**Self-driving cat toy that tows a feather teaser**

**Who and why**
- For owners of indoor cats that are bored when alone. A toy that lies still is soon ignored, so this one drives itself round the room.
- It should look like a small astronaut's helmet: white and black, orange accents, one red light in front.

**What it must do**
- A knock wakes it. It wanders at random and backs away from walls. Holding a button switches it off.
- At least 0.8 m/s on hard floors, and over a 1 mm mat edge.
- Tow a teaser of up to 3 g, which the owner changes by hand.
- Get back on its wheels by itself after a cat knocks it over.
- Run for 1 hour on a rechargeable 3.7 V supply, at 0.9 W.
- Recharge within 3 hours from a USB-C plug at 5 V.

**Limits**
- Without the teaser: 70 mm long, 75 mm wide and 90 mm high, so that it passes under a sofa.
- 110 g at most.

**Rough use**
- A tug or blow of 50 N on the middle of the teaser mounting's outer end: sideways, fore and aft, up or down.
- A 50 N outward pull on a wheel.
- A 0.8 m fall from a table.
- Cat hair everywhere. A jammed wheel must not burn out a motor.
- No way to the battery without a tool.

**Business**
- 200,000 a year.
- A cheap product: cost matters in every piece.
- We make small motorised toys and pet goods. We have our own toolroom, moulding, pressing, printing and assembly lines. Outside suppliers cover castings, turned and formed metal, rubber, textiles, foam, electronics, motors, batteries and packaging.

The designer's answer:

Lengths are in mm. I carry the toy at 80 g, so it weighs 0.78 N. Adding up the pieces gives nearer 92 g, to be weighed.

**1. A helmet between two wheels**
- A four-wheeled car under a helmet needs two more wheels, and a steered axle or tyres that skid as it turns.
- A closed 70 mm ball with the drive inside rights itself, but its skin turns, so nothing outside can hold a teaser.
- I choose a 60 mm ball that stays upright between two outside wheels. It steers by their difference in speed.

**2. The body leans; it does not hang**
- The centre of mass is estimated at 21.5 above the floor and 1.4 behind the axle. The axle is at 19.5, so the body can't hang from it.
- Wheels of the full 70 mm would put the axle 13.5 above the centre of mass. That resists at most 0.78 × 13.5 = 10.5 N mm, against 30 N mm of motor reaction at stall, and such wheels would hide the helmet.
- So the toy leans on a 4 mm roller, 11.5 behind the axle. A second roller, 15 ahead and 1.5 off the floor, catches it as it brakes.
- Low swellings, heel and chin, run out of the rollers. They raise the centre of mass as the body pitches, and they are ramps at a mat's edge.

**3. Motors that pass each other**
- Between the gear cases 20.8 is free. Two 15 mm motors end to end need 30. Widening the toy to the full 75 gives 29.2, still too little.
- One motor therefore lies 11.2 behind the axle and the other 11.2 ahead. One cradle design, turned round, serves both sides.

**4. Sixteen to one, in two stages**
- 0.8 m/s on a 39 mm wheel needs about 390 rpm. The motor runs at 7,200 rpm under load, so 16:1 gives 450 rpm and 0.92 m/s.
- A single stage from a 9-tooth pinion of module 0.4 needs 144 teeth, a gear of 57.6. Two stages of 4:1 fit behind the wheel.
- Stall torque at the wheel is 1.2 × 16 × 0.8 = 15 N mm; rated torque is 3.7 N mm.
- Acetal runs on nylon, so like plastics don't rub. The steel wheel shaft turns in two plain bores, the outer one 5.3 long.

**5. Grip sets the pull**
- At 0.2 N of thrust the rear roller carries (0.78 × 1.4 + 0.2 × 21.5) / 11.5 = 0.47 N. The tyres keep 0.31 N, which at a friction of 0.7 just holds 0.2 N.
- That takes 2 N mm a wheel, below rated torque. A blocked toy spins its wheels and spares its motors.
- Hair can still lock a wheel. The controller reads 0.35 A × 0.22 ohm = 77 mV across a shunt, and cuts the drive after 0.5 s.

**6. The post pins the helmet shut**
- An upper and a lower shell would put the seam across both wheel wells. Left and right halves draw along the axle, and their screws hide behind the wheels.
- That puts the seam through the teaser's post, where a tug would open the crown. So each half has an eye that reaches round the post, which joins them like a hinge pin.
- The polycarbonate post is 6.3 across. A 50 N side load acts 14 above the crown: 700 N mm, or 30 MPa over the 2.9 core.

**7. The same post is the button**
- Its M6 foot screws into a plunger on a push switch, so no second opening is needed.
- Travel is 1.3. The switch rests 0.3 in and stops at 1.6, short of its 2.0 stroke. Heavy blows go to the gear case's ties.

**8. Battery low, in a metal tray**
- A 300 mAh cell holds 3.7 × 0.3 = 1.1 Wh, or 1.2 h at 0.9 W.
- It lies on foam tape in a die-cast zinc keel. A plastic tray would guard it too, but would add little weight below the axle.
- The cell has 0.55 to each cradle plate, for tape set down off centre.

**9. One board, no moving wires**
- The board sits by tabs between the cradles. It carries the socket, charger, knock switch, button and red lamp, so the visor needs no leads.
- Motor and cell leads go round its open ends to keyed plugs.

**10. Soft parts at the edges**
- The TPE tyre is moulded 3 % small and grips by stretch.
- The TPE teaser clip is loose on the stem, under a 9.6 ball. It stretches over the ball by hand.

**Making**
- Shells, visor, wheels, caps, cradles, covers and plunger: moulded ABS. At 200,000 a year moulds pay, and snaps, bosses and bearings come free. It asks for draft and for walls mostly of 1.0 to 1.8.
- Post and lens: moulded polycarbonate.
- Gears and rollers: moulded acetal or nylon, gated where a vestige can't rub.
- Tyres and clip: moulded TPE.
- Keel: die-cast zinc, tumbled so that no flash reaches the cell.
- Wheel shaft: cold-headed steel, knurled, drilled, tapped and nickel plated.
- Foam pad: die cut. Board: etched and soldered.
- Bought: motors, cell, pins, 14 screws, switches, connectors, lamp, cord and feathers.

**Assembly**
1. Fit motors and pinions in the cradles. Close the cradles on the board.
2. Load the gear covers and screw them on.
3. Tape the cell into the keel, hang the keel on the rear cover screws, and plug in.
4. Stand the plunger in its guides. Screw on the right shell with its rollers, then the left.
5. Glue the lens into the visor. Run cement along the right shell's ledge and snap the visor in. Slip the teaser on the post and screw the post in.
6. Fit wheels, screws and hub caps.

For service, a 2.5 mm screwdriver from the belly releases each cap. Wheels, post and shell screws follow, and the visor is cut out.

**Check against the brief**
- Speed: met by calculation at 3.7 V, 0.92 m/s; on a nearly flat cell, missed. 0.8 m/s needs 6,270 rpm at the motor and load costs 2,000, so it falls short below 3.7 × 8,270 / 9,200 = 3.3 V. That calls for a lower gear ratio.
- Mat edge of 1 mm: to be tested. A 2 mm edge may stop it when it creeps.
- Waking, wandering, switching off: provided; to be tested. It has no obstacle sensor and leaves walls by timed reversals.
- Teaser of 3 g: to be tested. A drag of 0.78 × 10.1 / 65 = 0.12 N at the clip lifts the wheels, so a snagged teaser stops the toy.
- Teaser changed by hand: provided; effort to be tested.
- Self-righting: missed sideways, as it stays down on a wheel's flat face. Fore and aft, to be tested. To tip back from its side it must lean atan(21.5 / 33.3) = 33 degrees, and pointed hub caps within 75 wide give only atan(4.2 / 18.3) = 13. Caps that lean it so far make the toy about 90 wide, and must be tested, as a centre of mass 2 above the axle may drop it on its crown instead. So I ask the buyer: may it be that wide, or may the owner stand it up?
- One hour at 0.9 W from 3.7 V: met by calculation with a new cell; at 80 % capacity it just misses, with 0.99 h. Keeping the hour takes a cell of 0.9 / (3.7 × 0.8) = 0.304 Ah.
- Recharging: about 2 h at 150 mA plus the final taper; to be tested.
- Size: met, within 70 × 75 × 90. 60 long, 66.6 wide, 78 high with the tyres stretched.
- Mass: met by estimate, at 80 or 92 g of 110.
- 50 N on the post: to be tested. The post's plain section has margin, as polycarbonate yields near 60 MPa; its M6 thread root is still to be worked out. The shell is estimated at 25 MPa, and 34 at a screw boss, where ABS yields near 40. That suits a tug, not a lasting load.
- 50 N on a wheel: to be tested. The M2 screw sees 24 MPa; the gear cover is unproven, and bending of its ceiling must be calculated.
- Fall of 0.8 m: to be tested. A landing exactly on the post may leave about 0.2 of set in the ties. The switch has 2.0 − 1.6 = 0.4 to spare, which two such falls could use up, so the ties must be stiffened.
- Jammed wheel: current cut-off provided; to be tested. The wells have no seals; each shaft needs a guard ring against hair.
- Battery access: to be tested. The shell opens only behind caps and screws. The visor has the cell's leads behind it. It lies flush on square barbs, with no edge for a finger, but snaps alone might still let it out by hand or in the fall. So it must also be cemented to the right shell's ledge, and a repair inside costs a visor.
- Helmet look: met, with white shell, black visor, orange post and caps, and one red eye.
- Cost: not costed; piece and mould prices are needed before release.

Two points stay open. Stretched tyres are about 40 across, so the toy rests 2.5 degrees back until they are moulded 0.5 thinner. A sudden full reverse on a grippy floor can somersault it, as the wheels lift at 9.8 × 10.1 / 21.5 = 4.6 m/s². The controller ramps each start and stop over 0.3 s. From full speed backward to full speed forward that would ask 2 × 0.92 / 0.3 = 6.1, so a full reverse must take 0.6 s, which asks 3.1; the model's control notes still give it 0.3 s. It is still to be tested.

The model that follows still has flat caps, and a visor held by snaps without cement. I hold back its release until the changes named above are made and the pieces priced, the cemented visor has stayed in when pulled by hand and dropped, and the buyer has answered on the width.

design.py (build123d, millimetres) builds the pieces and their assembly, and ends with product, the parts list, where each made piece names the folder of its shop programs. Its other words: bodies: what moves as one, the first standing still; joins: how the copies of a body hold; joints: a tree, each at 0 in the pose drawn; after: joints that move first; holds_by: the pair that keeps a setting, or hand, or load; stops: copies that meet at the end of a range; couples: gears, screws, belts and cables; followers: pushed along until they touch; rolls: how it runs on the floor; cables: drawn only; order: each copy with the way it comes from, and how far; show: about six seconds of the product at work; slack: loose by nature, but captive; along: threaded on before the wire is fixed; in_place: wound, tied or threaded where it sits; yearly: how many are made in a year; spec: the ratings, loads, sizes and flows of such a product; turn: leaves its place by turning; drives: what moves each axis; tools: tool points with their payload. Part 1 of 2:

FILE: design.py
"""Self-driving cat toy: a helmet-shaped ball between two geared wheels, towing a feather teaser."""

from functools import cache
from math import acos, asin, atan2, cos, degrees, dist, hypot, radians, sin, sqrt, tan

from build123d import *


# Pieces that lie along the axle are built with Z toward their wheel, X along the toy and Y up.
# Their "_at" sizes are measured from the seam.
DRAFT = 1.0
RIB_DRAFT = 0.6
ROOT_R = 0.3  # inside corners of bosses and walls

# Shell
SHELL_R = 30.0
WALL = 1.3
AXLE_Z = 19.5
AXLE_DROP = 9.3
CENTRE_Z = AXLE_Z + AXLE_DROP
BELLY_Z = 2.0  # flat belly
WELL_R, WELL_FLARE, WELL_ROUND = 21.1, 14.0, 0.6
WELL_AT = 23.9
WELL_FLOOR = 1.6
LAP_WALL, LAP_BAND, LIP_W, LIP_H = 1.8, 7.0, 0.9, 1.2  # half lap in the seam, on a thicker band
LAP_ARCS = ((-34, -14), (4, 77), (103, 123))  # degrees up from the back
EYE_R, EYE_T, EYE_Z, EYE_PITCH = 5.3, 1.2, 56.0, 1.45  # an eye of each half goes round the post
RIB = 1.0
LEAD_IN = 0.3
PORT_W, PORT_H = 9.2, 3.5  # opening for a USB Type-C receptacle
PORT_PAD_Y, PORT_PAD_H = 27.8, 9.0  # the wall is thicker round it, clear of the socket's legs and their solder
FIT = 0.1  # gap between mouldings that locate each other
PLAY = 0.15  # running play on a diameter, and end play at each side
GATE_ROOM = 0.5  # for a gate's vestige on a piece that turns

# Tapping screws, 2 mm
SCREW_D, PILOT_D, CLEAR_D, BOSS_D, HEAD_ROOM_D = 2.0, 1.6, 2.3, 4.2, 4.4
SHELL_SCREW_L, CASE_SCREW_L = 6.0, 10.0
SHELL_SCREWS = [(side * 10.3, 12.8) for side in (1, -1)]  # from the axle, behind the wheels
SHELL_SEAT_AT, SHELL_BOSS_AT, SHELL_BOSS_D = 22.4, 21.1, 7.4

# Visor and eye
VISOR_R = 22.1
VISOR_SEAT_Y, LEDGE_R, LEDGE_T = 19.2, 20.5, 1.6  # its rim lies on a ledge of the shell
VISOR_HOOKS, VISOR_HOOK_W, VISOR_HOOK_R, VISOR_CATCH_Y, VISOR_BARB = 4, 3.4, 21.3, 11.8, 0.75  # on the diagonals
HOOK_WAY_Z, HOOK_WAY_H, CATCH_RIB_H = 15.0, 4.4, 5.8  # from the ball's centre
CATCH_RIB_AT = 12.5  # the ribs end in a land, clear of the cradle's plate
LENS_D = 5.4
LENS_SINK = 0.2  # a wall meets the visor before the lens
LENS_SEAT_Y, LENS_BACK_Y, LENS_FLANGE_D, LENS_FLANGE_T = 27.6, 25.0, 7.6, 1.1
LENS_TUBE_D, LENS_BORE_D, LENS_BORE_Y = 6.2, 3.6, 28.4
LED_D, LED_FLANGE_D, LED_FLANGE_T, LED_H, LED_PITCH = 3.0, 3.8, 1.0, 5.16, 2.54  # T-1 lamp
LED_Y, LED_BEND = 22.4, 2.0  # its back, and from there to the bend of its legs

# Post, which is also the power button
POST_D = 6.3
BALL_D, BALL_Z = 9.6, 72.6
POST_FOOT_Z, POST_BORE_D, POST_BORE_L = 44.6, 3.2, 30.0
POST_THREAD_D, POST_PITCH, POST_THREAD_L, POST_TIP_ROOM = 6.0, 1.0, 5.0, 0.6  # M6
CUP_D, PLUNGER_FLANGE_D, PLUNGER_WALL = 9.6, 12.8, 1.5
PLUNGER_W, PLUNGER_BORE_D, PLUNGER_FOOT_Z = 6.6, 4.2, 37.4
# The switch makes at 1.0 and bottoms at 2.0; it rests 0.3 in and is pushed to 1.6.
SWITCH_PRELOAD, BUTTON_TRAVEL = 0.3, 1.3

# Rollers in the belly's seam, at (y, z). The toy leans on the rear one and nods onto the front one as it brakes
ROLLER_D, ROLLER_W, ROLLER_ROOM = 4.0, 2.5, 0.3
ROLLER_SLOT_W = ROLLER_W + GATE_ROOM + 2 * PLAY
REAR_ROLLER, FRONT_ROLLER = ROLLERS = (11.5, 2.0), (-15.0, 3.5)
ROLLER_PIN_L, ROLLER_BOSS_D = 8.0, 3.4
HEEL_R, HEEL_ANGLE = 24.0, 24.0
CHIN_R, CHIN_ANGLE = 18.0, -30.0  # it stands 1.4 proud of the ball under the visor
HEEL_Z, HEEL_RAMP, HEEL_WALL = 0.5, 18.0, 1.8

# Wheel; heights are from its inner face
WHEEL_AT = 24.7
WHEEL_W, WHEEL_R = 8.4, 18.3
WHEEL_WALL = 1.2
RIM_R, RIM_LIP_R, RIM_LIP_W = 17.4, 18.1, 1.0
DISH_R, DISH_Z = 10.5, 1.5  # well under the cap
HUB_D, HUB_SEAT = 7.0, 1.3
TYRE_W, TYRE_R, TYRE_INNER_R, TYRE_OUTER_R = 7.5, 19.25, 19.15, 19.0
TYRE_RIB_Z, TYRE_RIB_W = 5.7, 1.6
TYRE_STRETCH = 0.55  # 3 % of the rim
CAP_R, CAP_T, CAP_SINK = 11.1, 1.4, 1.2
RIPPLES, RIPPLE_FIRST, RIPPLE_PITCH, RIPPLE_DEPTH, RIPPLE_R = 4, 1.3, 2.2, 0.15, 1.2
HOOKS, HOOK_W, HOOK_T, BARB, BARB_L = 3, 4.5, 0.95, 0.5, 1.3
CAP_HOOK_R, CAP_CATCH_Z = DISH_R - FIT, DISH_Z - FIT - (WHEEL_W - CAP_SINK)

# Gear train, 16 : 1
MODULE, PRESSURE_ANGLE, SHIFT, BACKLASH = 0.4, 20.0, 0.3, 0.08
PINION_TEETH, IDLER_TEETH, IDLER_PINION_TEETH, OUTPUT_TEETH = 9, 36, 10, 40
PINION_AT, PINION_W = 12.1, 2.9
IDLER_W, OUTPUT_W, GEAR_HUB = 2.2, 2.6, 0.25
IDLER_HUB_D, OUTPUT_HUB_D = 3.6, 6.4
GATES, GATE_R, GATE_POCKET_D, GATE_POCKET_DRAFT = 3, 4.5, 1.8, 15.0
GATE_PLACES = [(GATE_R * cos(radians(360 * k / GATES)), GATE_R * sin(radians(360 * k / GATES))) for k in range(GATES)]
PIN_D, PIN_L, PIN_AT = 1.5, 10.0, 11.2
PIN_PRESS, PINION_PRESS, KNURL_PRESS = 0.015, 0.03, 0.08
MOTOR_XY = (11.2, 1.2)  # from the axle
FIRST_CENTRES = MODULE * (PINION_TEETH + IDLER_TEETH) / 2
SECOND_CENTRES = MODULE * (IDLER_PINION_TEETH + OUTPUT_TEETH) / 2
IDLER_ANGLE = degrees(atan2(MOTOR_XY[1], MOTOR_XY[0]) + acos(
    (SECOND_CENTRES**2 + hypot(*MOTOR_XY) ** 2 - FIRST_CENTRES**2) / (2 * SECOND_CENTRES * hypot(*MOTOR_XY))))
IDLER_XY = (SECOND_CENTRES * cos(radians(IDLER_ANGLE)), SECOND_CENTRES * sin(radians(IDLER_ANGLE)))

# Motor: flat can of the N20 size
MOTOR_D, MOTOR_FLATS, MOTOR_L = 12.0, 10.0, 15.0
MOTOR_BOSS_D, MOTOR_BOSS_L, MOTOR_SHAFT_D, MOTOR_SHAFT_L = 4.0, 0.7, 1.0, 4.6
MOTOR_SHAFT_FLAT, MOTOR_TAG_X, MOTOR_TAG_L = 0.15, 4.0, 1.5

# Motor cradle and gear covers
PLATE_AT, PLATE_T = 10.4, 1.4
PLATE_RELIEF = 0.4  # beside the cell
COVER_AT = PLATE_AT + PLATE_T
CEILING_AT, CASE_WALL = 18.3, 1.2
PLATE_CORNERS = [(5, -10.6), (17, -7.5), (22.8, -0.8), (22.8, 10.5), (14.5, 14.5), (8.6, 23.7)]  # one side, from the axle
# the cover's flange is drawn in to the well where the visor's lower hooks bend inward
FLANGE_CORNERS = [(4.5, -10.6), (9.0, -4.0), (22.8, -1.6), (22.8, 3.8), (14.3, 14.3), (8.5, 23.4)]
SLEEVE_L, SLEEVE_WALL = 13.0, 1.25
MOTOR_STOP_W, MOTOR_STOP_Y = 5.0, 3.6
LOW_TIE, HIGH_TIE = (19.6, MOTOR_XY[1]), (5.7, 20.0)  # the two high ties also guide and stop the button
TIES = (LOW_TIE, HIGH_TIE)
CASE_SCREWS = [(side * x, y) for x, y in TIES for side in (1, -1)]
TIE_D, TIE_SOCKET_D, TIE_SOCKET_L = 4.0, 6.1, 1.5
TIE_FLARE = 17.0  # of the high tie's root, which takes a blow on the post
GUIDE_W, GUIDE_H = 1.2, 4.4
PEG_XY, PEG_D = (-14.6, 1.2), 2.0
THRUST = 0.3
INNER_BEARING_D, INNER_BEARING_L = 5.0, 1.4
OUTER_BEARING_D, OUTER_BEARING_AT = 6.8, 23.6
GEAR_ROOM = 0.6
COVER_BOSS_AT, PILOT_END_AT = 15.1, 15.8

# Wheel shaft
SHAFT_D, JOURNAL_D, HEX_AF = 4.0, 2.5, 3.4
SHAFT_AT, SHAFT_END_AT, HEX_L = 9.0, 28.6, 4.2
SHOULDER_AT = COVER_AT + THRUST + PLAY
OUTPUT_AT = CEILING_AT - PLAY - OUTPUT_W - GEAR_HUB
COLLAR_D, COLLAR_T, COLLAR_SINK = 5.0, 0.8, 0.6  # sunk in the output gear
WHEEL_SCREW_D, WHEEL_SCREW_L, TAP_DEPTH = 2.0, 5.0, 5.0

# Pouch cell 702025, measured over its protection board, and the foam tape under it
CELL_W, CELL_L, CELL_T, CELL_ROOM = 20.5, 27.0, 7.0, 0.6
CELL_Y, CELL_Z = 0.5, 6.8
PAD_W, PAD_L, PAD_T, PAD_R = 17.5, 27.0, 0.5, 1.0

# Keel: the cell's tray and the weight that rights the toy
KEEL_CORNERS = [(10.6, -15.1), (12.2, -13.4), (12.2, 1.0), (15.0, 5.0), (15.0, 12.4), (6.0, 20.0)]  # one side, in plan
KEEL_RIM_Z, KEEL_DRAFT, POCKET_DRAFT, POCKET_R = 8.7, 2.0, 3.0, 2.0
KEEL_END_W, KEEL_END_Z = 18.0, 11.4
HOLLOW_W, HOLLOW_L, HOLLOW_Y, HOLLOW_Z = 15.0, 10.0, -5.5, 5.0  # under the front of the floor
EAR_T, EAR_R, EAR_ROOT_Y, EAR_KNEE = 1.2, 2.3, 9.5, (16.6, 15.0)
EAR_HOLE = (LOW_TIE[0], AXLE_Z + LOW_TIE[1])

# Board and what stands on it
BOARD_Z, BOARD_T, BOARD_W, BOARD_L = 27.3, 1.0, 20.4, 44.0
BOARD_TOP = BOARD_Z + BOARD_T
TAB_PITCH, TAB_W, TAB_L = 19.0, 4.0, 1.4
NOSE_W, NOSE_Y = 11.4, 28.35
USB_W, USB_H, USB_L, USB_Y = 8.94, 3.16, 6.8, 26.15  # USB Type-C receptacle
USB_Z = BOARD_Z - USB_H / 2
USB_LEGS = [(side * 4.32, y) for side in (1, -1) for y in (-3.0, 0.8)]
SWITCH_W, SWITCH_BODY_H, SWITCH_H, SWITCH_STROKE, SWITCH_STEM = 7.0, 7.0, 12.0, 2.0, (3.0, 2.0)
SWITCH_PINS, SWITCH_HOLE_D = [(x, y) for y in (2.5, -2.5) for x in (-2.0, 0.0, 2.0)], 0.8
SENSOR_XY, SENSOR_D, SENSOR_L, SENSOR_PITCH = (-6.6, 11.2), 4.5, 10.0, 2.0
SOCKET_PITCH, SOCKET_DEPTH, SOCKET_H, SOCKET_FLOOR, MATED_H = 1.0, 2.9, 4.25, 1.3, 6.3  # JST SH, top entry
LEFT_MOTOR_SOCKET, RIGHT_MOTOR_SOCKET, CELL_SOCKET = (-6.4, 18.6), (6.4, -18.6), (-6.1, -18.6)
LED_HOLES, LED_HOLE_D = [(side * LED_PITCH / 2, LED_BEND - LED_Y) for side in (-1, 1)], 0.9
WIRE_D, WIRE_LOOP_R = 0.8, 3.4

# Teaser
CLIP_Z, CLIP_DROOP, CLIP_YAW = 65.1, 13.5, 11.0
CLIP_LIFT = 6.0  # its barrel rides up on the shell as the post is pushed in
CLIP_R, STRAP_H, STRAP_BORE_R, STRAP_AHEAD = 4.9, 5.7, 3.3, 0.6
BARREL_FROM, BARREL_TO, BARREL_END_R = 10.2, 19.2, 2.7
SLIT_FROM, SLIT_W = 13.0, 0.5  # wide enough for a fin of steel
CORD_D = 4.0
BEAD_R, BEAD_H = 3.2, 8.4  # stop bead on the cord's end, between the post and the barrel
CORD_PINCH, FUNNEL = 0.1, 0.6
CORD_PATH = [(-4.5, 22.5, 57), (-5.5, 26.5, 52.5), (-7, 32, 48.5), (-8.5, 39, 45.5), (-12.5, 46, 45.5), (-17, 53, 48.5)]
TUFT_AT, TUFT_CORE_R, TUFT_R = (-18.5, 55.5, 49.5), 4.8, 9.5
TUFT_STRANDS, STRAND_D, STRAND_SWEEP = 130, 1.15, 0.45
FEATHER_T = 0.8
# each feather: points along its quill from the middle of the tuft, its greatest width, and the way its vane faces
FEATHERS = {
    "upright": ([(-1.5, 1.5, 2), (-5, 4.5, 6), (-9.5, 8.5, 10.5), (-13.5, 10.5, 13.5)], 8.0, (0.3, 1, -0.3)),
    "trailing": ([(-1.5, 2.5, -1), (-10, 13, 0), (-20, 23, -5), (-30, 32, -14)], 6.0, (1, 0.6, 0.4)),
    "short": ([(1.5, 1, 2.5), (2.5, 2, 4), (3.5, 3, 6), (3.5, 3.5, 8.5)], 4.5, (0.3, 1, -0.3)),
}
SHORT_FEATHER_TURNS = (Rot(0, 10, 0), Rot(-25, -25, 0), Rot(35, -65, 0))

UP = (Align.CENTER, Align.CENTER, Align.MIN)
DOWN = (Align.CENTER, Align.CENTER, Align.MAX)


def slope(length, angle=DRAFT):
    return abs(length) * tan(radians(angle))


def leg(long_side, other):
    return sqrt(long_side**2 - other**2)


def half_section(*points, rounds=None):
    """A half section through (r, z) points, to revolve about Z. rounds: {index of a corner: radius}."""
    with BuildSketch(Plane.XZ) as section:
        Polygon(*points, align=None)
        for corner, radius in (rounds or {}).items():
            fillet(section.vertices().sort_by_distance((*points[corner], 0))[0], radius)
    return section.sketch


def peg(at, d, root, tip, mode=Mode.ADD, draft=RIB_DRAFT):
    """A round boss or cored hole along Z: d across at its tip, and wider by its draft at its root."""
    with Locations(Plane((*at, tip), z_dir=(0, 0, root - tip))):
        if draft:
            Cone(d / 2, d / 2 + slope(root - tip, draft), abs(root - tip), align=UP, mode=mode)
        else:
            Cylinder(d / 2, abs(root - tip), align=UP, mode=mode)


def rib(at, width, height, root, tip, mode=Mode.ADD):
    """A rib along Z: width by height at its tip, and thicker by its draft at its root."""
    grow = 2 * slope(root - tip, RIB_DRAFT)
    with BuildSketch(Plane.XY.offset(tip)) as top, Locations(at):
        Rectangle(width, height)
    with BuildSketch(Plane.XY.offset(root)) as foot, Locations(at):
        Rectangle(width + grow, height + grow)
    loft([top.sketch.face(), foot.sketch.face()], ruled=True, mode=mode)


def lead_in(at, d, mouth, inward, size=LEAD_IN):
    """A chamfer at the mouth of a bore that runs from z = mouth the way of inward."""
    with Locations(Plane((*at, mouth), z_dir=(0, 0, inward))):
        Cone(d / 2 + size, d / 2 - size, 2 * size, align=UP, mode=Mode.SUBTRACT)


def pilot(at, mouth, end):
    """The cored hole of a tapping screw, from z = mouth to z = end."""
    peg(at, PILOT_D - 2 * slope(mouth - end, RIB_DRAFT), mouth, end, Mode.SUBTRACT)
    lead_in(at, PILOT_D, mouth, 1 if end > mouth else -1, 0.2)


def roots(builder, z):
    """The edges at which something stands on the level face at z."""
    face = builder.faces().filter_by(Plane.XY).filter_by_position(Axis.Z, z - FIT, z + FIT).sort_by(SortBy.AREA)[-1]
    return [edge for wire in face.inner_wires() for edge in wire.edges()]


# Shell, visor, post and rollers


def in_seam(y, z):
    """A point of the product's middle plane, in a shell half's X and Y."""
    return y, z - CENTRE_Z


def swelling_centre(roller, radius, angle):
    """The centre of a sphere that touches the roller from outside, where its tread stands at that angle to the floor."""
    arm = radius - ROLLER_D / 2
    return in_seam(roller[0] - arm * sin(radians(angle)), roller[1] + arm * cos(radians(angle)))


@cache
def helmet(inset):
    """Half of the ball with its flat belly, its heel and its wheel well, inset below the skin. The chin and
    the heel's sole only thicken the wall."""
    spheres = [((0, 0), SHELL_R), (swelling_centre(REAR_ROLLER, HEEL_R, HEEL_ANGLE), HEEL_R - (HEEL_WALL - WALL if inset else 0))]
    underside = [(-SHELL_R, BELLY_Z + inset), (SHELL_R, BELLY_Z + inset)]
    if not inset:
        spheres.append((swelling_centre(FRONT_ROLLER, CHIN_R, CHIN_ANGLE), CHIN_R))
        sole = REAR_ROLLER[0] - HEEL_Z
        underside[1:] = (sole - (BELLY_Z - HEEL_Z) / slope(1, HEEL_RAMP), BELLY_Z), (sole, HEEL_Z), (SHELL_R, HEEL_Z)
    with BuildPart() as half:
        for at, radius in spheres:
            with Locations(at):
                Sphere(radius - inset, arc_size1=0, align=UP, rotation=(0, 0, 180))
        with BuildSketch():
            Polygon(*[in_seam(*point) for point in [(SHELL_R, -AXLE_Z), (-SHELL_R, -AXLE_Z), *underside][::-1]], align=None)
        extrude(amount=SHELL_R, dir=(0, slope(1), 1), mode=Mode.SUBTRACT)
        floor, r = WELL_AT - inset * WELL_FLOOR / WALL, WELL_R + inset
        well = half_section((0, floor), (r, floor), (r + slope(SHELL_R - floor, WELL_FLARE), SHELL_R), (0, SHELL_R),
                            rounds={1: WELL_ROUND + inset / 2})
        revolve(Pos(Y=-AXLE_DROP) * well, Axis((0, -AXLE_DROP, 0), (0, 0, 1)), mode=Mode.SUBTRACT)
    return half.part


def visor_recess(reach):
    with BuildPart() as recess:
        with BuildSketch(Plane.YZ.offset(-VISOR_SEAT_Y)):
            Circle(VISOR_R + FIT)
        extrude(amount=VISOR_SEAT_Y - reach)
    return recess.part


@cache
def seam_openings(reach):
    """What passes through the seam, out to reach from the ball's centre: visor, rollers and socket."""
    behind_ledge = VISOR_SEAT_Y - LEDGE_T - RIB
    with BuildPart() as openings:
        add(visor_recess(reach))
        with BuildSketch(Plane.YZ.offset(-behind_ledge)):  # the ledge's bore; its notches pass the hooks and clock the visor
            with GridLocations(2 * HOOK_WAY_Z, 0, 2, 1):
                Rectangle(HOOK_WAY_H, 2 * SHELL_R)
            Circle(VISOR_HOOK_R + FIT, mode=Mode.INTERSECT)
            fillet([corner for corner in vertices() if abs(corner.X) < HOOK_WAY_Z], 2 * ROOT_R)
            Circle(LEDGE_R)
        extrude(amount=behind_ledge - VISOR_SEAT_Y)
        with BuildSketch(), Locations([in_seam(*roller) for roller in ROLLERS]):
            Circle(ROLLER_D / 2 + ROLLER_ROOM)
            Rectangle(ROLLER_D + 2 * ROLLER_ROOM, reach / 2, align=(Align.CENTER, Align.MAX))
        extrude(amount=ROLLER_SLOT_W / 2, both=True)
        with BuildSketch(Plane.YZ.offset(USB_Y)), Locations((USB_Z - CENTRE_Z, 0)):
            SlotOverall(PORT_W, PORT_H, rotation=90)
        extrude(amount=reach - USB_Y)
    return openings.part


def post_hole(reach):
    """Through the crown and both eyes, up to reach from the ball's centre."""
    start = EYE_Z - EYE_PITCH - EYE_T - CENTRE_Z
    with BuildPart() as hole:
        with BuildSketch(Plane.ZX.offset(start)):
            Circle(POST_D / 2 + PLAY)
        extrude(amount=reach - start)
    return hole.part


def seam_lap(section, margin, mode):
    """A band, lip or rebate between the openings, and margin longer at each end. section: (depth below the skin, z) points."""
    turn = degrees(margin / SHELL_R)
    arc = half_section(*[(SHELL_R - depth, z) for depth, z in section])
    for start, end in LAP_ARCS:
        revolve(arc.rotate(Axis.Z, start - turn), Axis.Z, end - start + 2 * turn, mode=mode)


@cache
def shell_ribs():
    # the visor's ledge, the ribs that its hooks catch behind, the front roller's boss and the pad round the port
    with BuildPart() as ribs:
        for way in (1, -1):
            rib((-VISOR_CATCH_Y - 2 * FIT - RIB / 2, way * HOOK_WAY_Z), RIB, CATCH_RIB_H, WELL_AT, CATCH_RIB_AT)
        with BuildSketch(Plane.YZ):
            Circle(VISOR_HOOK_R + FIT)
        extrude(amount=-SHELL_R, mode=Mode.SUBTRACT)
        rib((LEDGE_T - VISOR_SEAT_Y - SHELL_R / 2, 0), SHELL_R, 2 * SHELL_R, SHELL_R, 0)
        peg(in_seam(*FRONT_ROLLER), ROLLER_BOSS_D, WELL_AT / 2, 0)
        rib(in_seam(PORT_PAD_Y + WALL, USB_Z), 2 * WALL, PORT_PAD_H, WELL_AT / 2, 0)
        add(helmet(WALL / 3), mode=Mode.INTERSECT)
    return ribs.part


def post_eye(z, web_w, web_at):
    """A plate under the crown that reaches across the seam and round the post. A web ties it to the crown from web_at on."""
    at, root, nose = in_seam(0, z), 3 * EYE_R, 3 * LEAD_IN - EYE_R
    with BuildPart() as eye:
        with BuildSketch(Plane.ZX):
            Circle(EYE_R)
            Polygon((0, -EYE_R), (root, -EYE_R - slope(root)), (root, EYE_R + slope(root)), (0, EYE_R), align=None)
        extrude(amount=SHELL_R)
        with BuildPart(mode=Mode.INTERSECT):
            rib(at, 3 * EYE_R, EYE_T, root, nose)
            with BuildSketch(Plane.XY.offset(nose)), Locations(at):
                Rectangle(3 * EYE_R, EYE_T)
            with BuildSketch(Plane.XY.offset(-EYE_R - FIT)), Locations(at):
                Rectangle(3 * EYE_R, EYE_T - 2 * LEAD_IN)
            loft(ruled=True)
        rib(in_seam(0, z + WALL), web_w, 2 * WALL, root, web_at)
        Sphere(SHELL_R - WALL / 2, mode=Mode.INTERSECT)
    return eye.part


def shell_half(left):
    """The half on the +Z side of the seam. The left one has the lip and the upper eye, the right one the rebate and
    the lower eye. The post goes through both eyes like a hinge pin, so a side load on it can't open the crown."""
    with BuildPart() as shell:
        add(helmet(0))
        add(helmet(WALL), mode=Mode.SUBTRACT)
        add(shell_ribs())
        seam_lap([(LIP_W, 0), (LAP_WALL, 0), (LAP_WALL + slope(LAP_BAND), LAP_BAND), (WALL, LAP_BAND)], RIB, Mode.ADD)
        skin = LAP_WALL - LIP_W
        if left:
            add(post_eye(EYE_Z, 2 * EYE_R + 6 * FIT, 0))
            seam_lap([(skin, 0), (skin, LEAD_IN - LIP_H), (skin + LEAD_IN, -LIP_H), (LAP_WALL, -LIP_H), (LAP_WALL, 0)], 0, Mode.ADD)
        else:
            add(post_eye(EYE_Z - EYE_PITCH, RIB, EYE_R + 4 * FIT))
            skin, deep = skin - FIT, LIP_H + 2 * FIT
            seam_lap([(skin, 0), (skin, deep), (LAP_WALL + FIT, deep), (LAP_WALL + FIT, 0)], 2 * FIT, Mode.SUBTRACT)
        add([seam_openings(SHELL_R + 1), post_hole(SHELL_R + 1)], mode=Mode.SUBTRACT)
        # blind seats of the rollers' pins: a press fit in the right half, a slip fit in the left
        seat_d, mouth = PIN_D + FIT / 2 if left else PIN_D - PIN_PRESS, ROLLER_SLOT_W / 2
        for roller in ROLLERS:
            peg(in_seam(*roller), seat_d, mouth, ROLLER_PIN_L / 2 + (2 * FIT if left else 0), Mode.SUBTRACT, 0)
            lead_in(in_seam(*roller), seat_d, mouth, 1, 0.2)
        # pocket for the board's nose, wider at the seam
        with BuildSketch(Plane.YZ.offset(NOSE_Y + 2 * FIT)), Locations((BOARD_Z + BOARD_T / 2 - CENTRE_Z, 0)):
            Trapezoid(BOARD_T + 2 * (PLAY + LEAD_IN), NOSE_W / 2 + PLAY, 90 - 3 * DRAFT, align=(Align.CENTER, Align.MIN))
        extrude(amount=-2 * WALL, mode=Mode.SUBTRACT)
        # seat of the gear cover's bearing, and two sunk screws
        peg((0, -AXLE_DROP), OUTER_BEARING_D + 2 * FIT, SHELL_BOSS_AT, WELL_AT, Mode.SUBTRACT, 0)
        lead_in((0, -AXLE_DROP), OUTER_BEARING_D + 2 * FIT, WELL_AT - WELL_FLOOR, 1)
        for x, y in SHELL_SCREWS:
            at = (x, y - AXLE_DROP)
            peg(at, SHELL_BOSS_D, WELL_AT - WELL_FLOOR / 2, SHELL_BOSS_AT)
            peg(at, HEAD_ROOM_D, WELL_AT, SHELL_SEAT_AT, Mode.SUBTRACT, DRAFT)
            peg(at, CLEAR_D, SHELL_SEAT_AT, SHELL_BOSS_AT, Mode.SUBTRACT, 0)
    return shell.part


def make_left_shell():
    return shell_half(left=True)


def make_right_shell():
    half = shell_half(left=False)
    with BuildPart() as shell:
        add(half)
        mirror(about=Plane.XY, mode=Mode.REPLACE)
    return shell.part


def hook_ring(count, first, width, radius, root, catch, barb):
    """Snap hooks that hang from z = root with their backs on a circle, each with a square barb under z = catch."""
    tip = catch - BARB_L * barb / BARB
    inside = radius - HOOK_T - slope(root - tip, RIB_DRAFT)
    with BuildPart() as hooks:
        for k in range(count):
            with BuildPart(mode=Mode.PRIVATE) as blade:
                rib((radius, 0), radius, width, root, tip)
            add(blade.part.rotate(Axis.Z, first + 360 * k / count))
        revolve(half_section((inside - ROOT_R, root), (radius, root), (radius, catch), (radius + barb, catch), (radius + barb, catch - LEAD_IN),
                             (radius - LEAD_IN, tip), (radius - HOOK_T, tip), (inside, root - ROOT_R)), Axis.Z, mode=Mode.INTERSECT)
    return hooks.part


def make_visor():
    """A cap of the ball about Z. It snaps into the closed shell from the front, and its rim hands a bump to the ledge all round."""
    inside, seat_r = SHELL_R - WALL, LENS_FLANGE_D / 2 + 0.5
    bore = VISOR_HOOK_R - HOOK_T - 2 * ROOT_R
    hooks = hook_ring(VISOR_HOOKS, 45, VISOR_HOOK_W, VISOR_HOOK_R, VISOR_SEAT_Y, VISOR_CATCH_Y, VISOR_BARB)
    with BuildPart() as visor:
        with BuildSketch(Plane.XZ):
            with BuildLine():
                dome = RadiusArc((0, SHELL_R), (VISOR_R, leg(SHELL_R, VISOR_R)), SHELL_R)
                skirt = Polyline(dome @ 1, (VISOR_R, VISOR_SEAT_Y), (bore, VISOR_SEAT_Y), (bore - FIT, leg(inside, bore - FIT)))
                hollow = RadiusArc(skirt @ 1, (seat_r, leg(inside, seat_r)), -inside)
                Polyline(hollow @ 1, (seat_r - FIT, LENS_SEAT_Y), (0, LENS_SEAT_Y), dome @ 0)
            make_face()
        revolve(axis=Axis.Z)
        add(hooks)
        peg((0, 0), LENS_D + FIT, LENS_SEAT_Y, SHELL_R, Mode.SUBTRACT, 0)
        lead_in((0, 0), LENS_D + FIT, LENS_SEAT_Y, 1)
    return visor.part


def make_lens():
    """The red eye in the middle of the visor; its back is a hood that stands clear of the LED. Z is from the ball's centre."""
    r, tube_r, flange_r, flange_back = LENS_D / 2, LENS_TUBE_D / 2, LENS_FLANGE_D / 2, LENS_SEAT_Y - LENS_FLANGE_T
    with BuildPart() as lens:
        with BuildSketch(Plane.XZ):
            with BuildLine():
                face = RadiusArc((0, SHELL_R - LENS_SINK), (r, leg(SHELL_R, r) - LENS_SINK), SHELL_R)
                Polyline(face @ 1, (r, LENS_SEAT_Y), (flange_r, LENS_SEAT_Y), (flange_r, flange_back), (tube_r, flange_back),
                         (tube_r - FIT, LENS_BACK_Y), (0, LENS_BACK_Y), face @ 0)
            make_face()
        revolve(axis=Axis.Z)
        peg((0, 0), LENS_BORE_D, LENS_BACK_Y, LENS_BORE_Y, Mode.SUBTRACT)
        lead_in((0, 0), LENS_BORE_D, LENS_BACK_Y, 1, 0.4)
    return lens.part


def make_post():
    """Ball-tipped post, cored from its foot. It is screwed into the plunger through the closed shell."""
    ball, thread_r = BALL_Z - POST_FOOT_Z, POST_THREAD_D / 2
    with BuildPart() as post:
        revolve(half_section((0, 0), (thread_r - POST_PITCH / 2, 0), (thread_r, POST_PITCH / 2), (thread_r, POST_THREAD_L),
                             (POST_D / 2, POST_THREAD_L), (POST_D / 2, ball), (0, ball)), Axis.Z)
        with Locations((0, 0, ball)):
            Sphere(BALL_D / 2)
        peg((0, 0), POST_BORE_D - 2 * slope(POST_BORE_L, RIB_DRAFT), 0, POST_BORE_L, Mode.SUBTRACT)
    return post.part


def plunger_flange_z():
    """The flange's underside, one travel above the cheeks of the high ties."""
    return AXLE_Z + HIGH_TIE[1] + GUIDE_H / 2 + slope(PLUNGER_FLANGE_D / 2 + PLUNGER_W / 2, RIB_DRAFT) + BUTTON_TRAVEL - POST_FOOT_Z


def make_plunger():
    """A threaded cup for the post's foot, z = 0, whose brim stops under the shell's eyes. Its square nose stands in the
    gear case's guides, which keep it upright and from turning, and pushes the switch; its flange lands before the switch bottoms."""
    brim = EYE_Z - EYE_PITCH - EYE_T / 2 - slope(EYE_R + CUP_D / 2 - 4 * LEAD_IN, RIB_DRAFT) - POST_FOOT_Z
    foot, under, web = PLUNGER_FOOT_Z - POST_FOOT_Z, plunger_flange_z(), BOARD_TOP + SWITCH_H - SWITCH_PRELOAD - POST_FOOT_Z
    over, nose = under + PLUNGER_WALL, PLUNGER_W - 2 * slope(under - foot, RIB_DRAFT)
    with BuildPart() as plunger:
        rib((0, 0), nose, nose, under, foot)
        chamfer(plunger.faces().sort_by(Axis.Z)[0].edges(), 0.4)
        revolve(half_section(
            (0, under), (PLUNGER_FLANGE_D / 2, under), (PLUNGER_FLANGE_D / 2, over), (CUP_D / 2 + slope(brim - over, RIB_DRAFT), over),
            (CUP_D / 2, brim - LEAD_IN), (CUP_D / 2 - LEAD_IN, brim), (0, brim), rounds={3: 2 * ROOT_R}), Axis.Z)
        peg((0, 0), POST_D + FIT, brim, POST_THREAD_L, Mode.SUBTRACT)
        lead_in((0, 0), POST_D + 2 * FIT, brim, -1, 0.5)
        peg((0, 0), POST_THREAD_D - FIT / 2, POST_THREAD_L, -POST_TIP_ROOM, Mode.SUBTRACT)
        peg((0, 0), PLUNGER_BORE_D, -POST_TIP_ROOM, web + PLUNGER_WALL, Mode.SUBTRACT)
        peg((0, 0), PLUNGER_BORE_D, foot, web, Mode.SUBTRACT)
    return plunger.part


def make_roller():
    with BuildPart() as roller:
        Cylinder(ROLLER_D / 2, ROLLER_W, align=UP)
        fillet(roller.edges().filter_by(GeomType.CIRCLE), ROOT_R)
        peg((0, 0), PIN_D + PLAY, 0, ROLLER_W, Mode.SUBTRACT, 0)
        lead_in((0, 0), PIN_D + PLAY, 0, 1, 0.2)
    return roller.part


# Wheel, tyre and cap


def make_wheel():
    back, floor = WHEEL_W - WHEEL_WALL, DISH_Z + WHEEL_WALL
    rim_inside, dish_outside, ledge = RIM_R - WHEEL_WALL, DISH_R + WHEEL_WALL + 0.2, WHEEL_W - CAP_SINK
    socket = SHAFT_END_AT - WHEEL_AT
    with BuildPart() as wheel:
        revolve(half_section(
            (0, 0), (HUB_D / 2, 0), (HUB_D / 2 + FIT, DISH_Z), (dish_outside - slope(back), DISH_Z), (dish_outside, back),
            (rim_inside, back), (rim_inside + slope(back), 0), (RIM_LIP_R, 0), (RIM_LIP_R, RIM_LIP_W), (RIM_R, RIM_LIP_W),
            (RIM_R, TYRE_W), (WHEEL_R, TYRE_W), (WHEEL_R, WHEEL_W), (CAP_R + 2 * FIT, WHEEL_W), (CAP_R + FIT, ledge),
            (DISH_R + slope(ledge), ledge), (DISH_R, floor), (HUB_D / 2 + FIT, floor), (HUB_D / 2, socket + HUB_SEAT), (0, socket + HUB_SEAT),
            rounds={2: ROOT_R, 4: 0.6, 5: 0.6, 7: 0.4, 12: 0.5, 17: ROOT_R}), Axis.Z)
        # hexagon socket and screw hole for the shaft
        with BuildSketch():
            RegularPolygon((HEX_AF + FIT) / 2, 6, major_radius=False)
        extrude(amount=socket, mode=Mode.SUBTRACT)
        lead_in((0, 0), HEX_AF + 0.4, 0, 1)
        peg((0, 0), CLEAR_D, socket, socket + HUB_SEAT, Mode.SUBTRACT, 0)
        # windows for the cap's hooks
        window = half_section((DISH_R - HOOK_T - 2 * BARB, DISH_Z), (DISH_R, DISH_Z), (DISH_R, floor), (DISH_R - HOOK_T - 2 * BARB, floor))
        span = degrees((HOOK_W + 1) / DISH_R)
        for k in range(HOOKS):
            revolve(window.rotate(Axis.Z, 90 + 360 * k / HOOKS - span / 2), Axis.Z, span, mode=Mode.SUBTRACT)
    return wheel.part


def make_tyre():
    """A smooth band with one running rib, drawn at its moulded bore; it is stretched onto the rim."""
    bore, rib_from, rib_to = RIM_R - TYRE_STRETCH, TYRE_RIB_Z - TYRE_RIB_W / 2, TYRE_RIB_Z + TYRE_RIB_W / 2
    with BuildPart() as tyre:
        with BuildSketch(Plane.XZ) as section:
            with BuildLine():
                crest = ThreePointArc((TYRE_R, rib_from), (AXLE_Z, TYRE_RIB_Z), (TYRE_R, rib_to))
                Polyline(crest @ 1, (TYRE_OUTER_R, TYRE_W), (bore, TYRE_W), (bore, RIM_LIP_W), (RIM_LIP_R, RIM_LIP_W),
                         (RIM_LIP_R, 0), (TYRE_INNER_R, 0), crest @ 0)
            make_face()
            for corner in ((TYRE_INNER_R, 0, 0), (TYRE_OUTER_R, TYRE_W, 0)):
                fillet(section.vertices().sort_by_distance(corner)[0], 0.4)
        revolve(axis=Axis.Z)
    return tyre.part


def make_cap():
    """Rippled hub cap; its underside is z = 0. Three hooks snap under the wheel's dish, and their tips stand 1.4 out of its back.
    The cap is pushed off from there: with a hook turned to the bottom, a 2.5 mm screwdriver goes in from the belly, at 45 degrees
    between ball and rim, square onto the barb's slope. One push frees that barb and lifts the cap."""
    hooks = hook_ring(HOOKS, 90, HOOK_W, CAP_HOOK_R, 0, CAP_CATCH_Z, BARB)
    with BuildPart() as cap:
        Cylinder(CAP_R, CAP_T, align=UP)
        fillet(cap.edges().sort_by(Axis.Z)[-1], 0.4)
        with Locations((0, 0, CAP_T - RIPPLE_DEPTH + RIPPLE_R)):
            for k in range(RIPPLES):
                Torus(RIPPLE_FIRST + k * RIPPLE_PITCH, RIPPLE_R, mode=Mode.SUBTRACT)
        add(hooks)
    return cap.part


# Drive


def tip_radius(teeth, shift):
    """Pinions are topped a little, to keep a land on their teeth."""
    return MODULE * (teeth / 2 + 1 + shift) - (0.06 if shift > 0 else 0)


def gear_outline(teeth, shift):
    """Involute spur teeth, the first on +X."""
    pressure = radians(PRESSURE_ANGLE)
    pitch = MODULE * teeth / 2
    base, root, tip = pitch * cos(pressure), pitch - MODULE * (1.25 - shift), tip_radius(teeth, shift)
    at_pitch = (radians(90) + 2 * shift * tan(pressure)) / teeth - BACKLASH / (4 * pitch)

    def flank(r, side, turn=0.0):
        roll = acos(base / max(r, base))
        angle = radians(turn) + side * (at_pitch + tan(pressure) - pressure - tan(roll) + roll)
        return r * cos(angle), r * sin(angle)

    foot = max(base, root)
    radii = [foot + (tip - foot) * k / 4 for k in range(5)]
    with BuildLine() as tooth:
        for side in (-1, 1):
            Spline([flank(r, side) for r in radii])
            if root < base:
                Line(flank(root, side), flank(base, side))
        RadiusArc(flank(tip, -1), flank(tip, 1), -tip)
        RadiusArc(flank(root, 1), flank(root, -1, 360 / teeth), -root)
    with BuildSketch() as outline:
        make_face([edge.rotate(Axis.Z, 360 * k / teeth) for k in range(teeth) for edge in tooth.edges()])
    return outline.sketch


def make_pinion():
    with BuildPart() as pinion:
        extrude(gear_outline(PINION_TEETH, SHIFT), amount=PINION_W)
        with BuildSketch():  # D bore
            Circle((MOTOR_SHAFT_D - PINION_PRESS) / 2)
            with Locations((MOTOR_SHAFT_D - MOTOR_SHAFT_FLAT, 0)):
                Rectangle(MOTOR_SHAFT_D, MOTOR_SHAFT_D, mode=Mode.SUBTRACT)
        extrude(amount=PINION_W, mode=Mode.SUBTRACT)
        lead_in((0, 0), MOTOR_SHAFT_D - PINION_PRESS, 0, 1, 0.2)
    return pinion.part


def make_compound_gear():
    length = CEILING_AT - PLAY - SHOULDER_AT
    with BuildPart() as gear:
        Cylinder(IDLER_HUB_D / 2, GEAR_HUB, align=UP)
        extrude(Pos(Z=GEAR_HUB) * gear_outline(IDLER_TEETH, -SHIFT), amount=IDLER_W)
        extrude(Pos(Z=GEAR_HUB + IDLER_W) * gear_outline(IDLER_PINION_TEETH, SHIFT), amount=length - GEAR_HUB - IDLER_W)
        peg((0, 0), PIN_D + PLAY, 0, length, Mode.SUBTRACT, 0)
        lead_in((0, 0), PIN_D + PLAY, 0, 1, 0.2)
    return gear.part


def make_output_gear():
    length = OUTPUT_W + GEAR_HUB
    with BuildPart() as gear:
        extrude(gear_outline(OUTPUT_TEETH, -SHIFT), amount=OUTPUT_W)
        Cylinder(OUTPUT_HUB_D / 2, length, align=UP)
        peg((0, 0), SHAFT_D - KNURL_PRESS, 0, length, Mode.SUBTRACT, 0)
        peg((0, 0), COLLAR_D + 2 * FIT, 0, COLLAR_SINK, Mode.SUBTRACT, 0)
        lead_in((0, 0), SHAFT_D - KNURL_PRESS, COLLAR_SINK, 1, 0.15)
        for at in GATE_PLACES:  # its gates lie in pockets, clear of the compound gear
            peg(at, GATE_POCKET_D, 0, GATE_ROOM, Mode.SUBTRACT, GATE_POCKET_DRAFT)
    return gear.part


def shaft_section():
    """(r, z) round the wheel shaft, from its inner end."""
    shoulder, collar, end = SHOULDER_AT - SHAFT_AT, OUTPUT_AT + COLLAR_SINK - SHAFT_AT, SHAFT_END_AT - SHAFT_AT
    return [(0, 0), (JOURNAL_D / 2 - 0.3, 0), (JOURNAL_D / 2, 0.3), (JOURNAL_D / 2, shoulder), (SHAFT_D / 2 - 0.2, shoulder),
            (SHAFT_D / 2, shoulder + 0.2), (SHAFT_D / 2, collar - COLLAR_T - 0.2), (COLLAR_D / 2, collar - COLLAR_T + 0.2),
            (COLLAR_D / 2, collar), (SHAFT_D / 2, collar), (SHAFT_D / 2, end - 0.4), (SHAFT_D / 2 - 0.4, end), (0, end)]


def make_shaft():
    """Knurled under the output gear, with a collar that takes a pull on the wheel; a hexagon drives the wheel, and an M2 screw holds it."""
    end = SHAFT_END_AT - SHAFT_AT
    with BuildPart() as shaft:
        revolve(half_section(*shaft_section()), Axis.Z)
        with BuildSketch(Plane.XY.offset(end)):
            Circle(SHAFT_D)
            RegularPolygon(HEX_AF / 2, 6, major_radius=False, mode=Mode.SUBTRACT)
        extrude(amount=-HEX_L, mode=Mode.SUBTRACT)
        drilled = end - TAP_DEPTH - 1.2
        revolve(half_section((0, end), (WHEEL_SCREW_D / 2, end), (WHEEL_SCREW_D / 2, end - TAP_DEPTH), (PILOT_D / 2, end - TAP_DEPTH),
                             (PILOT_D / 2, drilled), (0, drilled - 0.5)), Axis.Z, mode=Mode.SUBTRACT)
    return shaft.part


def plate_outline(corners, radius=3):
    with BuildSketch() as plate:
        Polygon(*corners, *[(-x, y) for x, y in reversed(corners)], align=None)
        fillet(plate.vertices(), radius)
    return plate.sketch


def can_outline(grow=0.0, z=0.0, at=(0, 0)):
    """The motor's section, grown all round."""
    with BuildSketch(Plane.XY.offset(z)) as can, Locations(at):
        Circle(MOTOR_D / 2 + grow)
        Rectangle(2 * MOTOR_D, MOTOR_FLATS + 2 * grow, mode=Mode.INTERSECT)
    return can.sketch


def tab_window(x, grow, z):
    with BuildSketch(Plane.XY.offset(z)) as window, Locations((x, BOARD_Z + BOARD_T / 2 - AXLE_Z)):
        Rectangle(TAB_W + 4 * FIT + 2 * grow, BOARD_T + 2 * FIT + 2 * grow)
    return window.sketch


def cell_relief(reach):
    """The plate is thinner beside the cell, out to reach from the axle, so that it passes a pouch that is taped off centre."""
    top = CELL_Z + CELL_T + 2 * FIT - AXLE_Z
    with BuildPart() as relief:
        with BuildSketch(Plane.YZ):
            Polygon((-reach, 0), (top, 0), (top - 3 * PLATE_RELIEF, PLATE_RELIEF), (-reach, PLATE_RELIEF), align=None)
        extrude(amount=reach, both=True)
    return relief.part


def make_cradle():
    """One of two like halves, face to face. It holds its own motor in a sleeve and stops the other one's end.
    The plate's inner face is z = 0."""
    span, (motor_x, motor_y) = 2 * PLATE_AT, MOTOR_XY
    guide, mouth_play = PLUNGER_W / 2 + PLAY, FIT + slope(SLEEVE_L, RIB_DRAFT)
    with BuildPart() as cradle:
        extrude(plate_outline(PLATE_CORNERS), amount=PLATE_T)
        # motor sleeve, and the ties that reach the other half
        extrude(can_outline(SLEEVE_WALL + FIT, 0, MOTOR_XY), amount=-SLEEVE_L, taper=RIB_DRAFT)
        peg(HIGH_TIE, TIE_D, 0, -span)
        fillet(roots(cradle, 0), ROOT_R)
        peg(HIGH_TIE, TIE_D, 0, -3 * TIE_SOCKET_L, draft=TIE_FLARE)
        peg(LOW_TIE, TIE_D, 0, -span)
        chamfer(cradle.edges().filter_by(GeomType.CIRCLE).group_by(Axis.Z)[0], LEAD_IN)
        # the plunger's guides: a rib at its side, and a flat cheek on the high tie
        rib((0, HIGH_TIE[1]), GUIDE_W, GUIDE_H, 0, guide - PLATE_AT)
        rib(((guide + HIGH_TIE[0]) / 2, HIGH_TIE[1]), HIGH_TIE[0] - guide, GUIDE_H, 0, -PLATE_AT - PLUNGER_W / 2)
        # a web that stiffens the plate between the high tie and the other half's socket
        rib((RIB / 2, HIGH_TIE[1]), 2 * (guide - FIT), GUIDE_W, 0, -2 * TIE_SOCKET_L)
        # a rest on the sleeve, which holds the board level while the other half goes on
        rest = BOARD_Z - AXLE_Z - slope(SLEEVE_L, RIB_DRAFT) - RIB / 2
        rib((motor_x, rest), RIB, RIB, 0, RIB - SLEEVE_L)
        chamfer(cradle.edges().filter_by(Axis.X).sort_by_distance((motor_x, rest + RIB / 2, RIB - SLEEVE_L))[0], 0.15)
        extrude(can_outline(mouth_play + LEAD_IN, -SLEEVE_L, MOTOR_XY), amount=LEAD_IN, taper=45, mode=Mode.SUBTRACT)
        extrude(can_outline(mouth_play, LEAD_IN - SLEEVE_L, MOTOR_XY), amount=SLEEVE_L - LEAD_IN, taper=RIB_DRAFT, mode=Mode.SUBTRACT)
        peg(MOTOR_XY, MOTOR_BOSS_D + FIT, 0, PLATE_T, Mode.SUBTRACT, 0)
        lead_in(MOTOR_XY, MOTOR_BOSS_D + FIT, 0, 1, 0.15)
        for x, y in TIES:
            for mouth in (PLATE_T, -span):
                pilot((x, y), mouth, (PLATE_T - span) / 2)
            # socket for the other half's tie
            peg((-x, y), TIE_SOCKET_D, 0, -TIE_SOCKET_L)
            peg((-x, y), TIE_D + PLAY, -TIE_SOCKET_L, 0, Mode.SUBTRACT, 2 * DRAFT)
            lead_in((-x, y), TIE_D + PLAY + FIT, -TIE_SOCKET_L, 1, 0.4)
            peg((-x, y), CLEAR_D, 0, PLATE_T, Mode.SUBTRACT, 0)
        # stops for the other half's motor; its leads run out between them
        for side in (1, -1):
            rib((-motor_x, motor_y + side * MOTOR_STOP_Y), MOTOR_STOP_W, RIB, 0, MOTOR_L + 2 * FIT - span)
        # inner bearing of the wheel shaft, and seat of the gear pin
        peg((0, 0), INNER_BEARING_D, 0, -INNER_BEARING_L)
        for at, d in (((0, 0), SHAFT_D + 0.3), (IDLER_XY, IDLER_HUB_D)):
            peg(at, d, PLATE_T, PLATE_T + THRUST, draft=0)
        for at, d, end in (((0, 0), JOURNAL_D + PLAY, -INNER_BEARING_L), (IDLER_XY, PIN_D + FIT, PIN_AT - THRUST - PLATE_AT)):
            peg(at, d, end, PLATE_T + THRUST, Mode.SUBTRACT, 0)
            lead_in(at, d, PLATE_T + THRUST, -1, 0.15)
        peg(PEG_XY, PEG_D + FIT, 0, PLATE_T, Mode.SUBTRACT, 0)
        add(cell_relief(SHELL_R), mode=Mode.SUBTRACT)
        # windows for the board's tabs
        for x in (-TAB_PITCH, 0, TAB_PITCH):
            extrude(tab_window(x, 0, 0), amount=PLATE_T, mode=Mode.SUBTRACT)
            loft([tab_window(x, LEAD_IN, 0).face(), tab_window(x, 0, LEAD_IN).face()], ruled=True, mode=Mode.SUBTRACT)
    return cradle.part


def well_outline(grow):
    """The room round the three gears, grown by a wall."""
    with BuildSketch() as well:
        Circle(tip_radius(OUTPUT_TEETH, -SHIFT) + GEAR_ROOM + grow)
        with Locations(IDLER_XY):
            Circle(tip_radius(IDLER_TEETH, -SHIFT) + GEAR_ROOM + grow)
        SlotCenterPoint((MOTOR_XY[0] / 2, MOTOR_XY[1] / 2), MOTOR_XY, 2 * (tip_radius(PINION_TEETH, SHIFT) + GEAR_ROOM + grow))
    return well.sketch

def make_gear_cover():
    """A cup over the gears, with the outer bearing and the bosses that carry the shell. Its flange lies on z = 0."""
    ceiling, boss_top = CEILING_AT - COVER_AT, SHELL_BOSS_AT - COVER_AT
    roof, nose, pin_end = ceiling + CASE_WALL, OUTER_BEARING_AT - COVER_AT, PIN_AT + PIN_L - COVER_AT
    over_gear, on_flange = SHELL_SCREWS
    with BuildPart() as cover:
        extrude(plate_outline(FLANGE_CORNERS), amount=PLATE_T)
        extrude(well_outline(CASE_WALL), amount=roof, taper=DRAFT)
        with BuildSketch():  # web from the well to the boss that stands on the flange
            SlotCenterPoint(Vector(on_flange) / 2, on_flange, CASE_WALL)
        extrude(amount=ceiling, taper=DRAFT)
        extrude(well_outline(0), amount=ceiling, taper=DRAFT, mode=Mode.SUBTRACT)
        fillet(cover.faces().filter_by(Plane.XY).filter_by_position(Axis.Z, ceiling - FIT, ceiling + FIT).edges(), ROOT_R)
        # outer bearing
        peg((0, 0), OUTER_BEARING_D, roof, nose)
        chamfer(cover.faces().sort_by(Axis.Z)[-1].edges(), 0.3)
        fillet(roots(cover, roof), ROOT_R)
        peg((0, 0), SHAFT_D + PLAY, ceiling, nose, Mode.SUBTRACT)
        lead_in((0, 0), SHAFT_D + 2 * PLAY, ceiling, 1)
        # blind seat of the gear pin
        peg(IDLER_XY, IDLER_HUB_D, roof, pin_end + RIB)
        peg(IDLER_XY, PIN_D - PIN_PRESS, ceiling, pin_end, Mode.SUBTRACT, 0)
        lead_in(IDLER_XY, PIN_D - PIN_PRESS, ceiling, 1, 0.2)
        peg(MOTOR_XY, PEG_D, ceiling, PINION_AT + PINION_W + GATE_ROOM + PLAY - COVER_AT)  # keeps the pinion on its shaft
        # bosses for the shell's screws: one stands on the flange; the other hangs over the compound gear and is blind,
        # so that neither the screw's point nor its chips reach the teeth
        peg(on_flange, BOSS_D, PLATE_T, boss_top)
        peg(over_gear, BOSS_D, ceiling, boss_top)
        peg(over_gear, BOSS_D - 0.1, ceiling, COVER_BOSS_AT - COVER_AT)
        pilot(on_flange, boss_top, 0)
        pilot(over_gear, boss_top, PILOT_END_AT - COVER_AT)
        for at in CASE_SCREWS:
            peg(at, CLEAR_D, 0, PLATE_T, Mode.SUBTRACT, 0)
        peg(PEG_XY, PEG_D, 0, 0.2 - PLATE_T, draft=0)
        chamfer(cover.faces().sort_by(Axis.Z)[0].edges(), 0.3)
    return cover.part


def make_motor():
    """Can, end bosses and solder tags; the front face is z = 0."""
    with BuildPart() as motor:
        extrude(can_outline(), amount=-MOTOR_L)
        peg((0, 0), MOTOR_BOSS_D, -MOTOR_L - MOTOR_BOSS_L, MOTOR_BOSS_L, draft=0)
        with Locations([(side * MOTOR_TAG_X, 0, -MOTOR_L) for side in (1, -1)]):
            Box(0.3, 1.2, MOTOR_TAG_L, align=DOWN)
        peg((0, 0), MOTOR_SHAFT_D + FIT / 2, -MOTOR_L, MOTOR_BOSS_L, Mode.SUBTRACT, 0)
    return motor.part


def make_motor_shaft():
    with BuildPart() as shaft:
        peg((0, 0), MOTOR_SHAFT_D, FIT / 2 - MOTOR_L, MOTOR_SHAFT_L, draft=0)
        with Locations((MOTOR_SHAFT_D - MOTOR_SHAFT_FLAT, 0, PINION_AT - PLATE_AT)):
            Box(MOTOR_SHAFT_D, MOTOR_SHAFT_D, MOTOR_SHAFT_L, align=UP, mode=Mode.SUBTRACT)
    return shaft.part


def dowel_pin(length):
    with BuildPart() as pin:
        Cylinder(PIN_D / 2, length, align=UP)
        chamfer(pin.edges().filter_by(GeomType.CIRCLE), PIN_D / 10)
    return pin.part


def make_gear_pin():
    return dowel_pin(PIN_L)


def make_roller_pin():
    return dowel_pin(ROLLER_PIN_L)


def pan_head_screw(d, length, head_d, head_h, point_d, point_l):
    with BuildPart() as screw:
        revolve(half_section((0, -length), (point_d / 2, -length), (d / 2, point_l - length), (d / 2, 0), (head_d / 2, 0),
                             (head_d / 2, head_h / 2), (head_d / 3, head_h), (0, head_h)), Axis.Z)
        with BuildSketch(Plane.XY.offset(head_h)):  # cross recess
            Rectangle(d, d / 4)
            Rectangle(d / 4, d)
        extrude(amount=-head_h / 2, mode=Mode.SUBTRACT)
    return screw.part


def make_shell_screw():
    return pan_head_screw(SCREW_D, SHELL_SCREW_L, 3.8, 1.66, 0.4, 1.6)


def make_case_screw():
    return pan_head_screw(SCREW_D, CASE_SCREW_L, 3.8, 1.66, 0.4, 1.6)


def make_wheel_screw():
    return pan_head_screw(WHEEL_SCREW_D, WHEEL_SCREW_L, 4.0, 1.6, 1.5, 0.25)


# Electrics


def board_outline():
    with BuildSketch() as outline:
        Rectangle(BOARD_W, BOARD_L)
        with GridLocations(0, TAB_PITCH, 1, 3):
            Rectangle(BOARD_W + 2 * TAB_L, TAB_W)
        Rectangle(NOSE_W, NOSE_Y, align=(Align.CENTER, Align.MIN))
        fillet([v for v in outline.vertices() if abs(v.X) < BOARD_W / 2 - FIT], 0.6)
        chamfer([v for v in outline.vertices() if abs(v.X) > BOARD_W / 2 + FIT], 0.5)
    return outline.sketch


def make_board():
    with BuildPart() as board:
        extrude(board_outline(), amount=BOARD_T)
        with BuildSketch():
            with Locations((0, USB_Y)), Locations(USB_LEGS):
                SlotOverall(1.2, 0.6, rotation=90)
            with Locations(SENSOR_XY), GridLocations(SENSOR_PITCH, 0, 2, 1):
                Circle(0.4)
            with Locations(SWITCH_PINS):
                Circle(SWITCH_HOLE_D / 2)
            with Locations(LED_HOLES):
                Circle(LED_HOLE_D / 2)
        extrude(amount=BOARD_T, mode=Mode.SUBTRACT)
    return board.part


def make_usb_socket():
    """USB Type-C receptacle. It hangs under the board, z = 0, with its mouth toward +Y."""
    mouth = Plane.ZX.offset(USB_L / 2)
    with BuildPart() as socket:
        with BuildSketch(mouth), Locations((-USB_H / 2, 0)):
            SlotOverall(USB_W, USB_H, rotation=90)
        extrude(amount=-USB_L)
        with BuildSketch(mouth), Locations((-USB_H / 2, 0)):
            SlotOverall(8.34, 2.56, rotation=90)
        extrude(amount=-6.2, mode=Mode.SUBTRACT)
        with Locations((0, -0.6, -USB_H / 2)):
            Box(6.7, 5.0, 0.7)  # tongue
        with Locations([(x, y, -USB_H / 2) for x, y in USB_LEGS]):
            Box(0.28, 0.78, USB_H / 2 + BOARD_T, align=UP)
    return socket.part


def make_switch():
    with BuildPart() as switch:
        Box(SWITCH_W, SWITCH_W, SWITCH_BODY_H, align=UP)
        with Locations(SWITCH_PINS):
            Box(0.5, 0.3, 3.0, align=DOWN)
        with Locations((0, 0, SWITCH_BODY_H)):
            Box(*[size + FIT for size in SWITCH_STEM], 2 * SWITCH_STROKE, align=DOWN, mode=Mode.SUBTRACT)
    return switch.part


def make_switch_stem():
    """As it rests under the plunger, a little way in."""
    with BuildPart() as stem, Locations((0, 0, SWITCH_H - SWITCH_PRELOAD)):
        Box(*SWITCH_STEM, SWITCH_H - SWITCH_BODY_H + SWITCH_STROKE, align=DOWN)
    return stem.part


def make_vibration_switch():
    with BuildPart() as sensor:
        Cylinder(SENSOR_D / 2, SENSOR_L, align=UP)
        fillet(sensor.edges().sort_by(Axis.Z)[-1], 0.6)
        with GridLocations(SENSOR_PITCH, 0, 2, 1):
            Cylinder(0.25, 2 * BOARD_T, align=DOWN)
    return sensor.part


def plug_outline(ways, grow=0.0):
    """The plug's nose, with the rib that keys it."""
    with BuildSketch(Plane.XY.offset(SOCKET_FLOOR)) as nose:
        Rectangle((ways + 1) * SOCKET_PITCH + 2 * grow, 1.7 + 2 * grow)
        with Locations((0, 0.85)):
            Rectangle(0.6 + 2 * grow, 0.6 + 2 * grow)
    return nose.sketch


def socket_body(ways):
    with BuildPart() as socket:
        Box((ways + 2) * SOCKET_PITCH, SOCKET_DEPTH, SOCKET_H, align=UP)
        extrude(plug_outline(ways, -0.01), amount=SOCKET_H, mode=Mode.SUBTRACT)
    return socket.part


def plug_body(ways):
    with BuildPart() as plug:
        extrude(plug_outline(ways), amount=SOCKET_H - SOCKET_FLOOR)
        with Locations((0, 0, SOCKET_H)):
            Box((ways + 2) * SOCKET_PITCH, SOCKET_DEPTH - 0.1, MATED_H - SOCKET_H, align=UP)
    return plug.part


def make_lead_socket():
    return socket_body(2)


def make_lead_plug():
    return plug_body(2)


def make_cell_socket():
    return socket_body(3)


def make_cell_plug():
    return plug_body(3)


def make_led():
    """Its legs are bent down, toward -Y, through the board."""
    dome = LED_H - LED_D / 2
    with BuildPart() as led:
        Cylinder(LED_FLANGE_D / 2, LED_FLANGE_T, align=UP)
        Cylinder(LED_D / 2, dome, align=UP)
        with Locations((0, 0, dome)):
            Sphere(LED_D / 2)
        with GridLocations(LED_PITCH, 0, 2, 1):
            Box(0.5, 0.5, LED_BEND + 0.25, align=DOWN)
        with Locations((0, 0, -LED_BEND)), GridLocations(LED_PITCH, 0, 2, 1):
            Box(0.5, CENTRE_Z - BOARD_Z + BOARD_T, 0.5, align=(Align.CENTER, Align.MAX, Align.CENTER))
    return led.part


def make_cell():
    with BuildPart() as cell:
        Box(CELL_W, CELL_L, CELL_T, align=UP)
        fillet(cell.edges().filter_by(Axis.Y), 1.5)
    return cell.part


def make_cell_pad():
    """Double-sided foam tape. It holds the cell on the keel's flat floor and clear of its walls, and nothing presses on the pouch:
    it has 0.6 to swell under the motor sleeves, and more between them."""
    with BuildPart() as pad:
        with BuildSketch():
            RectangleRounded(PAD_W, PAD_L, PAD_R)
        extrude(amount=PAD_T)
    return pad.part


@cache
def keel_room():
    """The inside of the closed shell, less a clearance."""
    with BuildPart() as room:
        add(LEFT * Pos(0, AXLE_DROP, 0) * helmet(WALL + PLAY))
        mirror(about=Plane.YZ)
    return room.part


def keel_hollow():
    with BuildPart() as hollow:
        with BuildSketch(Plane.XY.offset(BELLY_Z)), Locations((0, HOLLOW_Y)):
            RectangleRounded(HOLLOW_W, HOLLOW_L, POCKET_R)
        extrude(amount=HOLLOW_Z - BELLY_Z, taper=2 * POCKET_DRAFT)
        fillet(hollow.faces().sort_by(Axis.Z)[-1].edges(), 2 * ROOT_R)
    return hollow.part
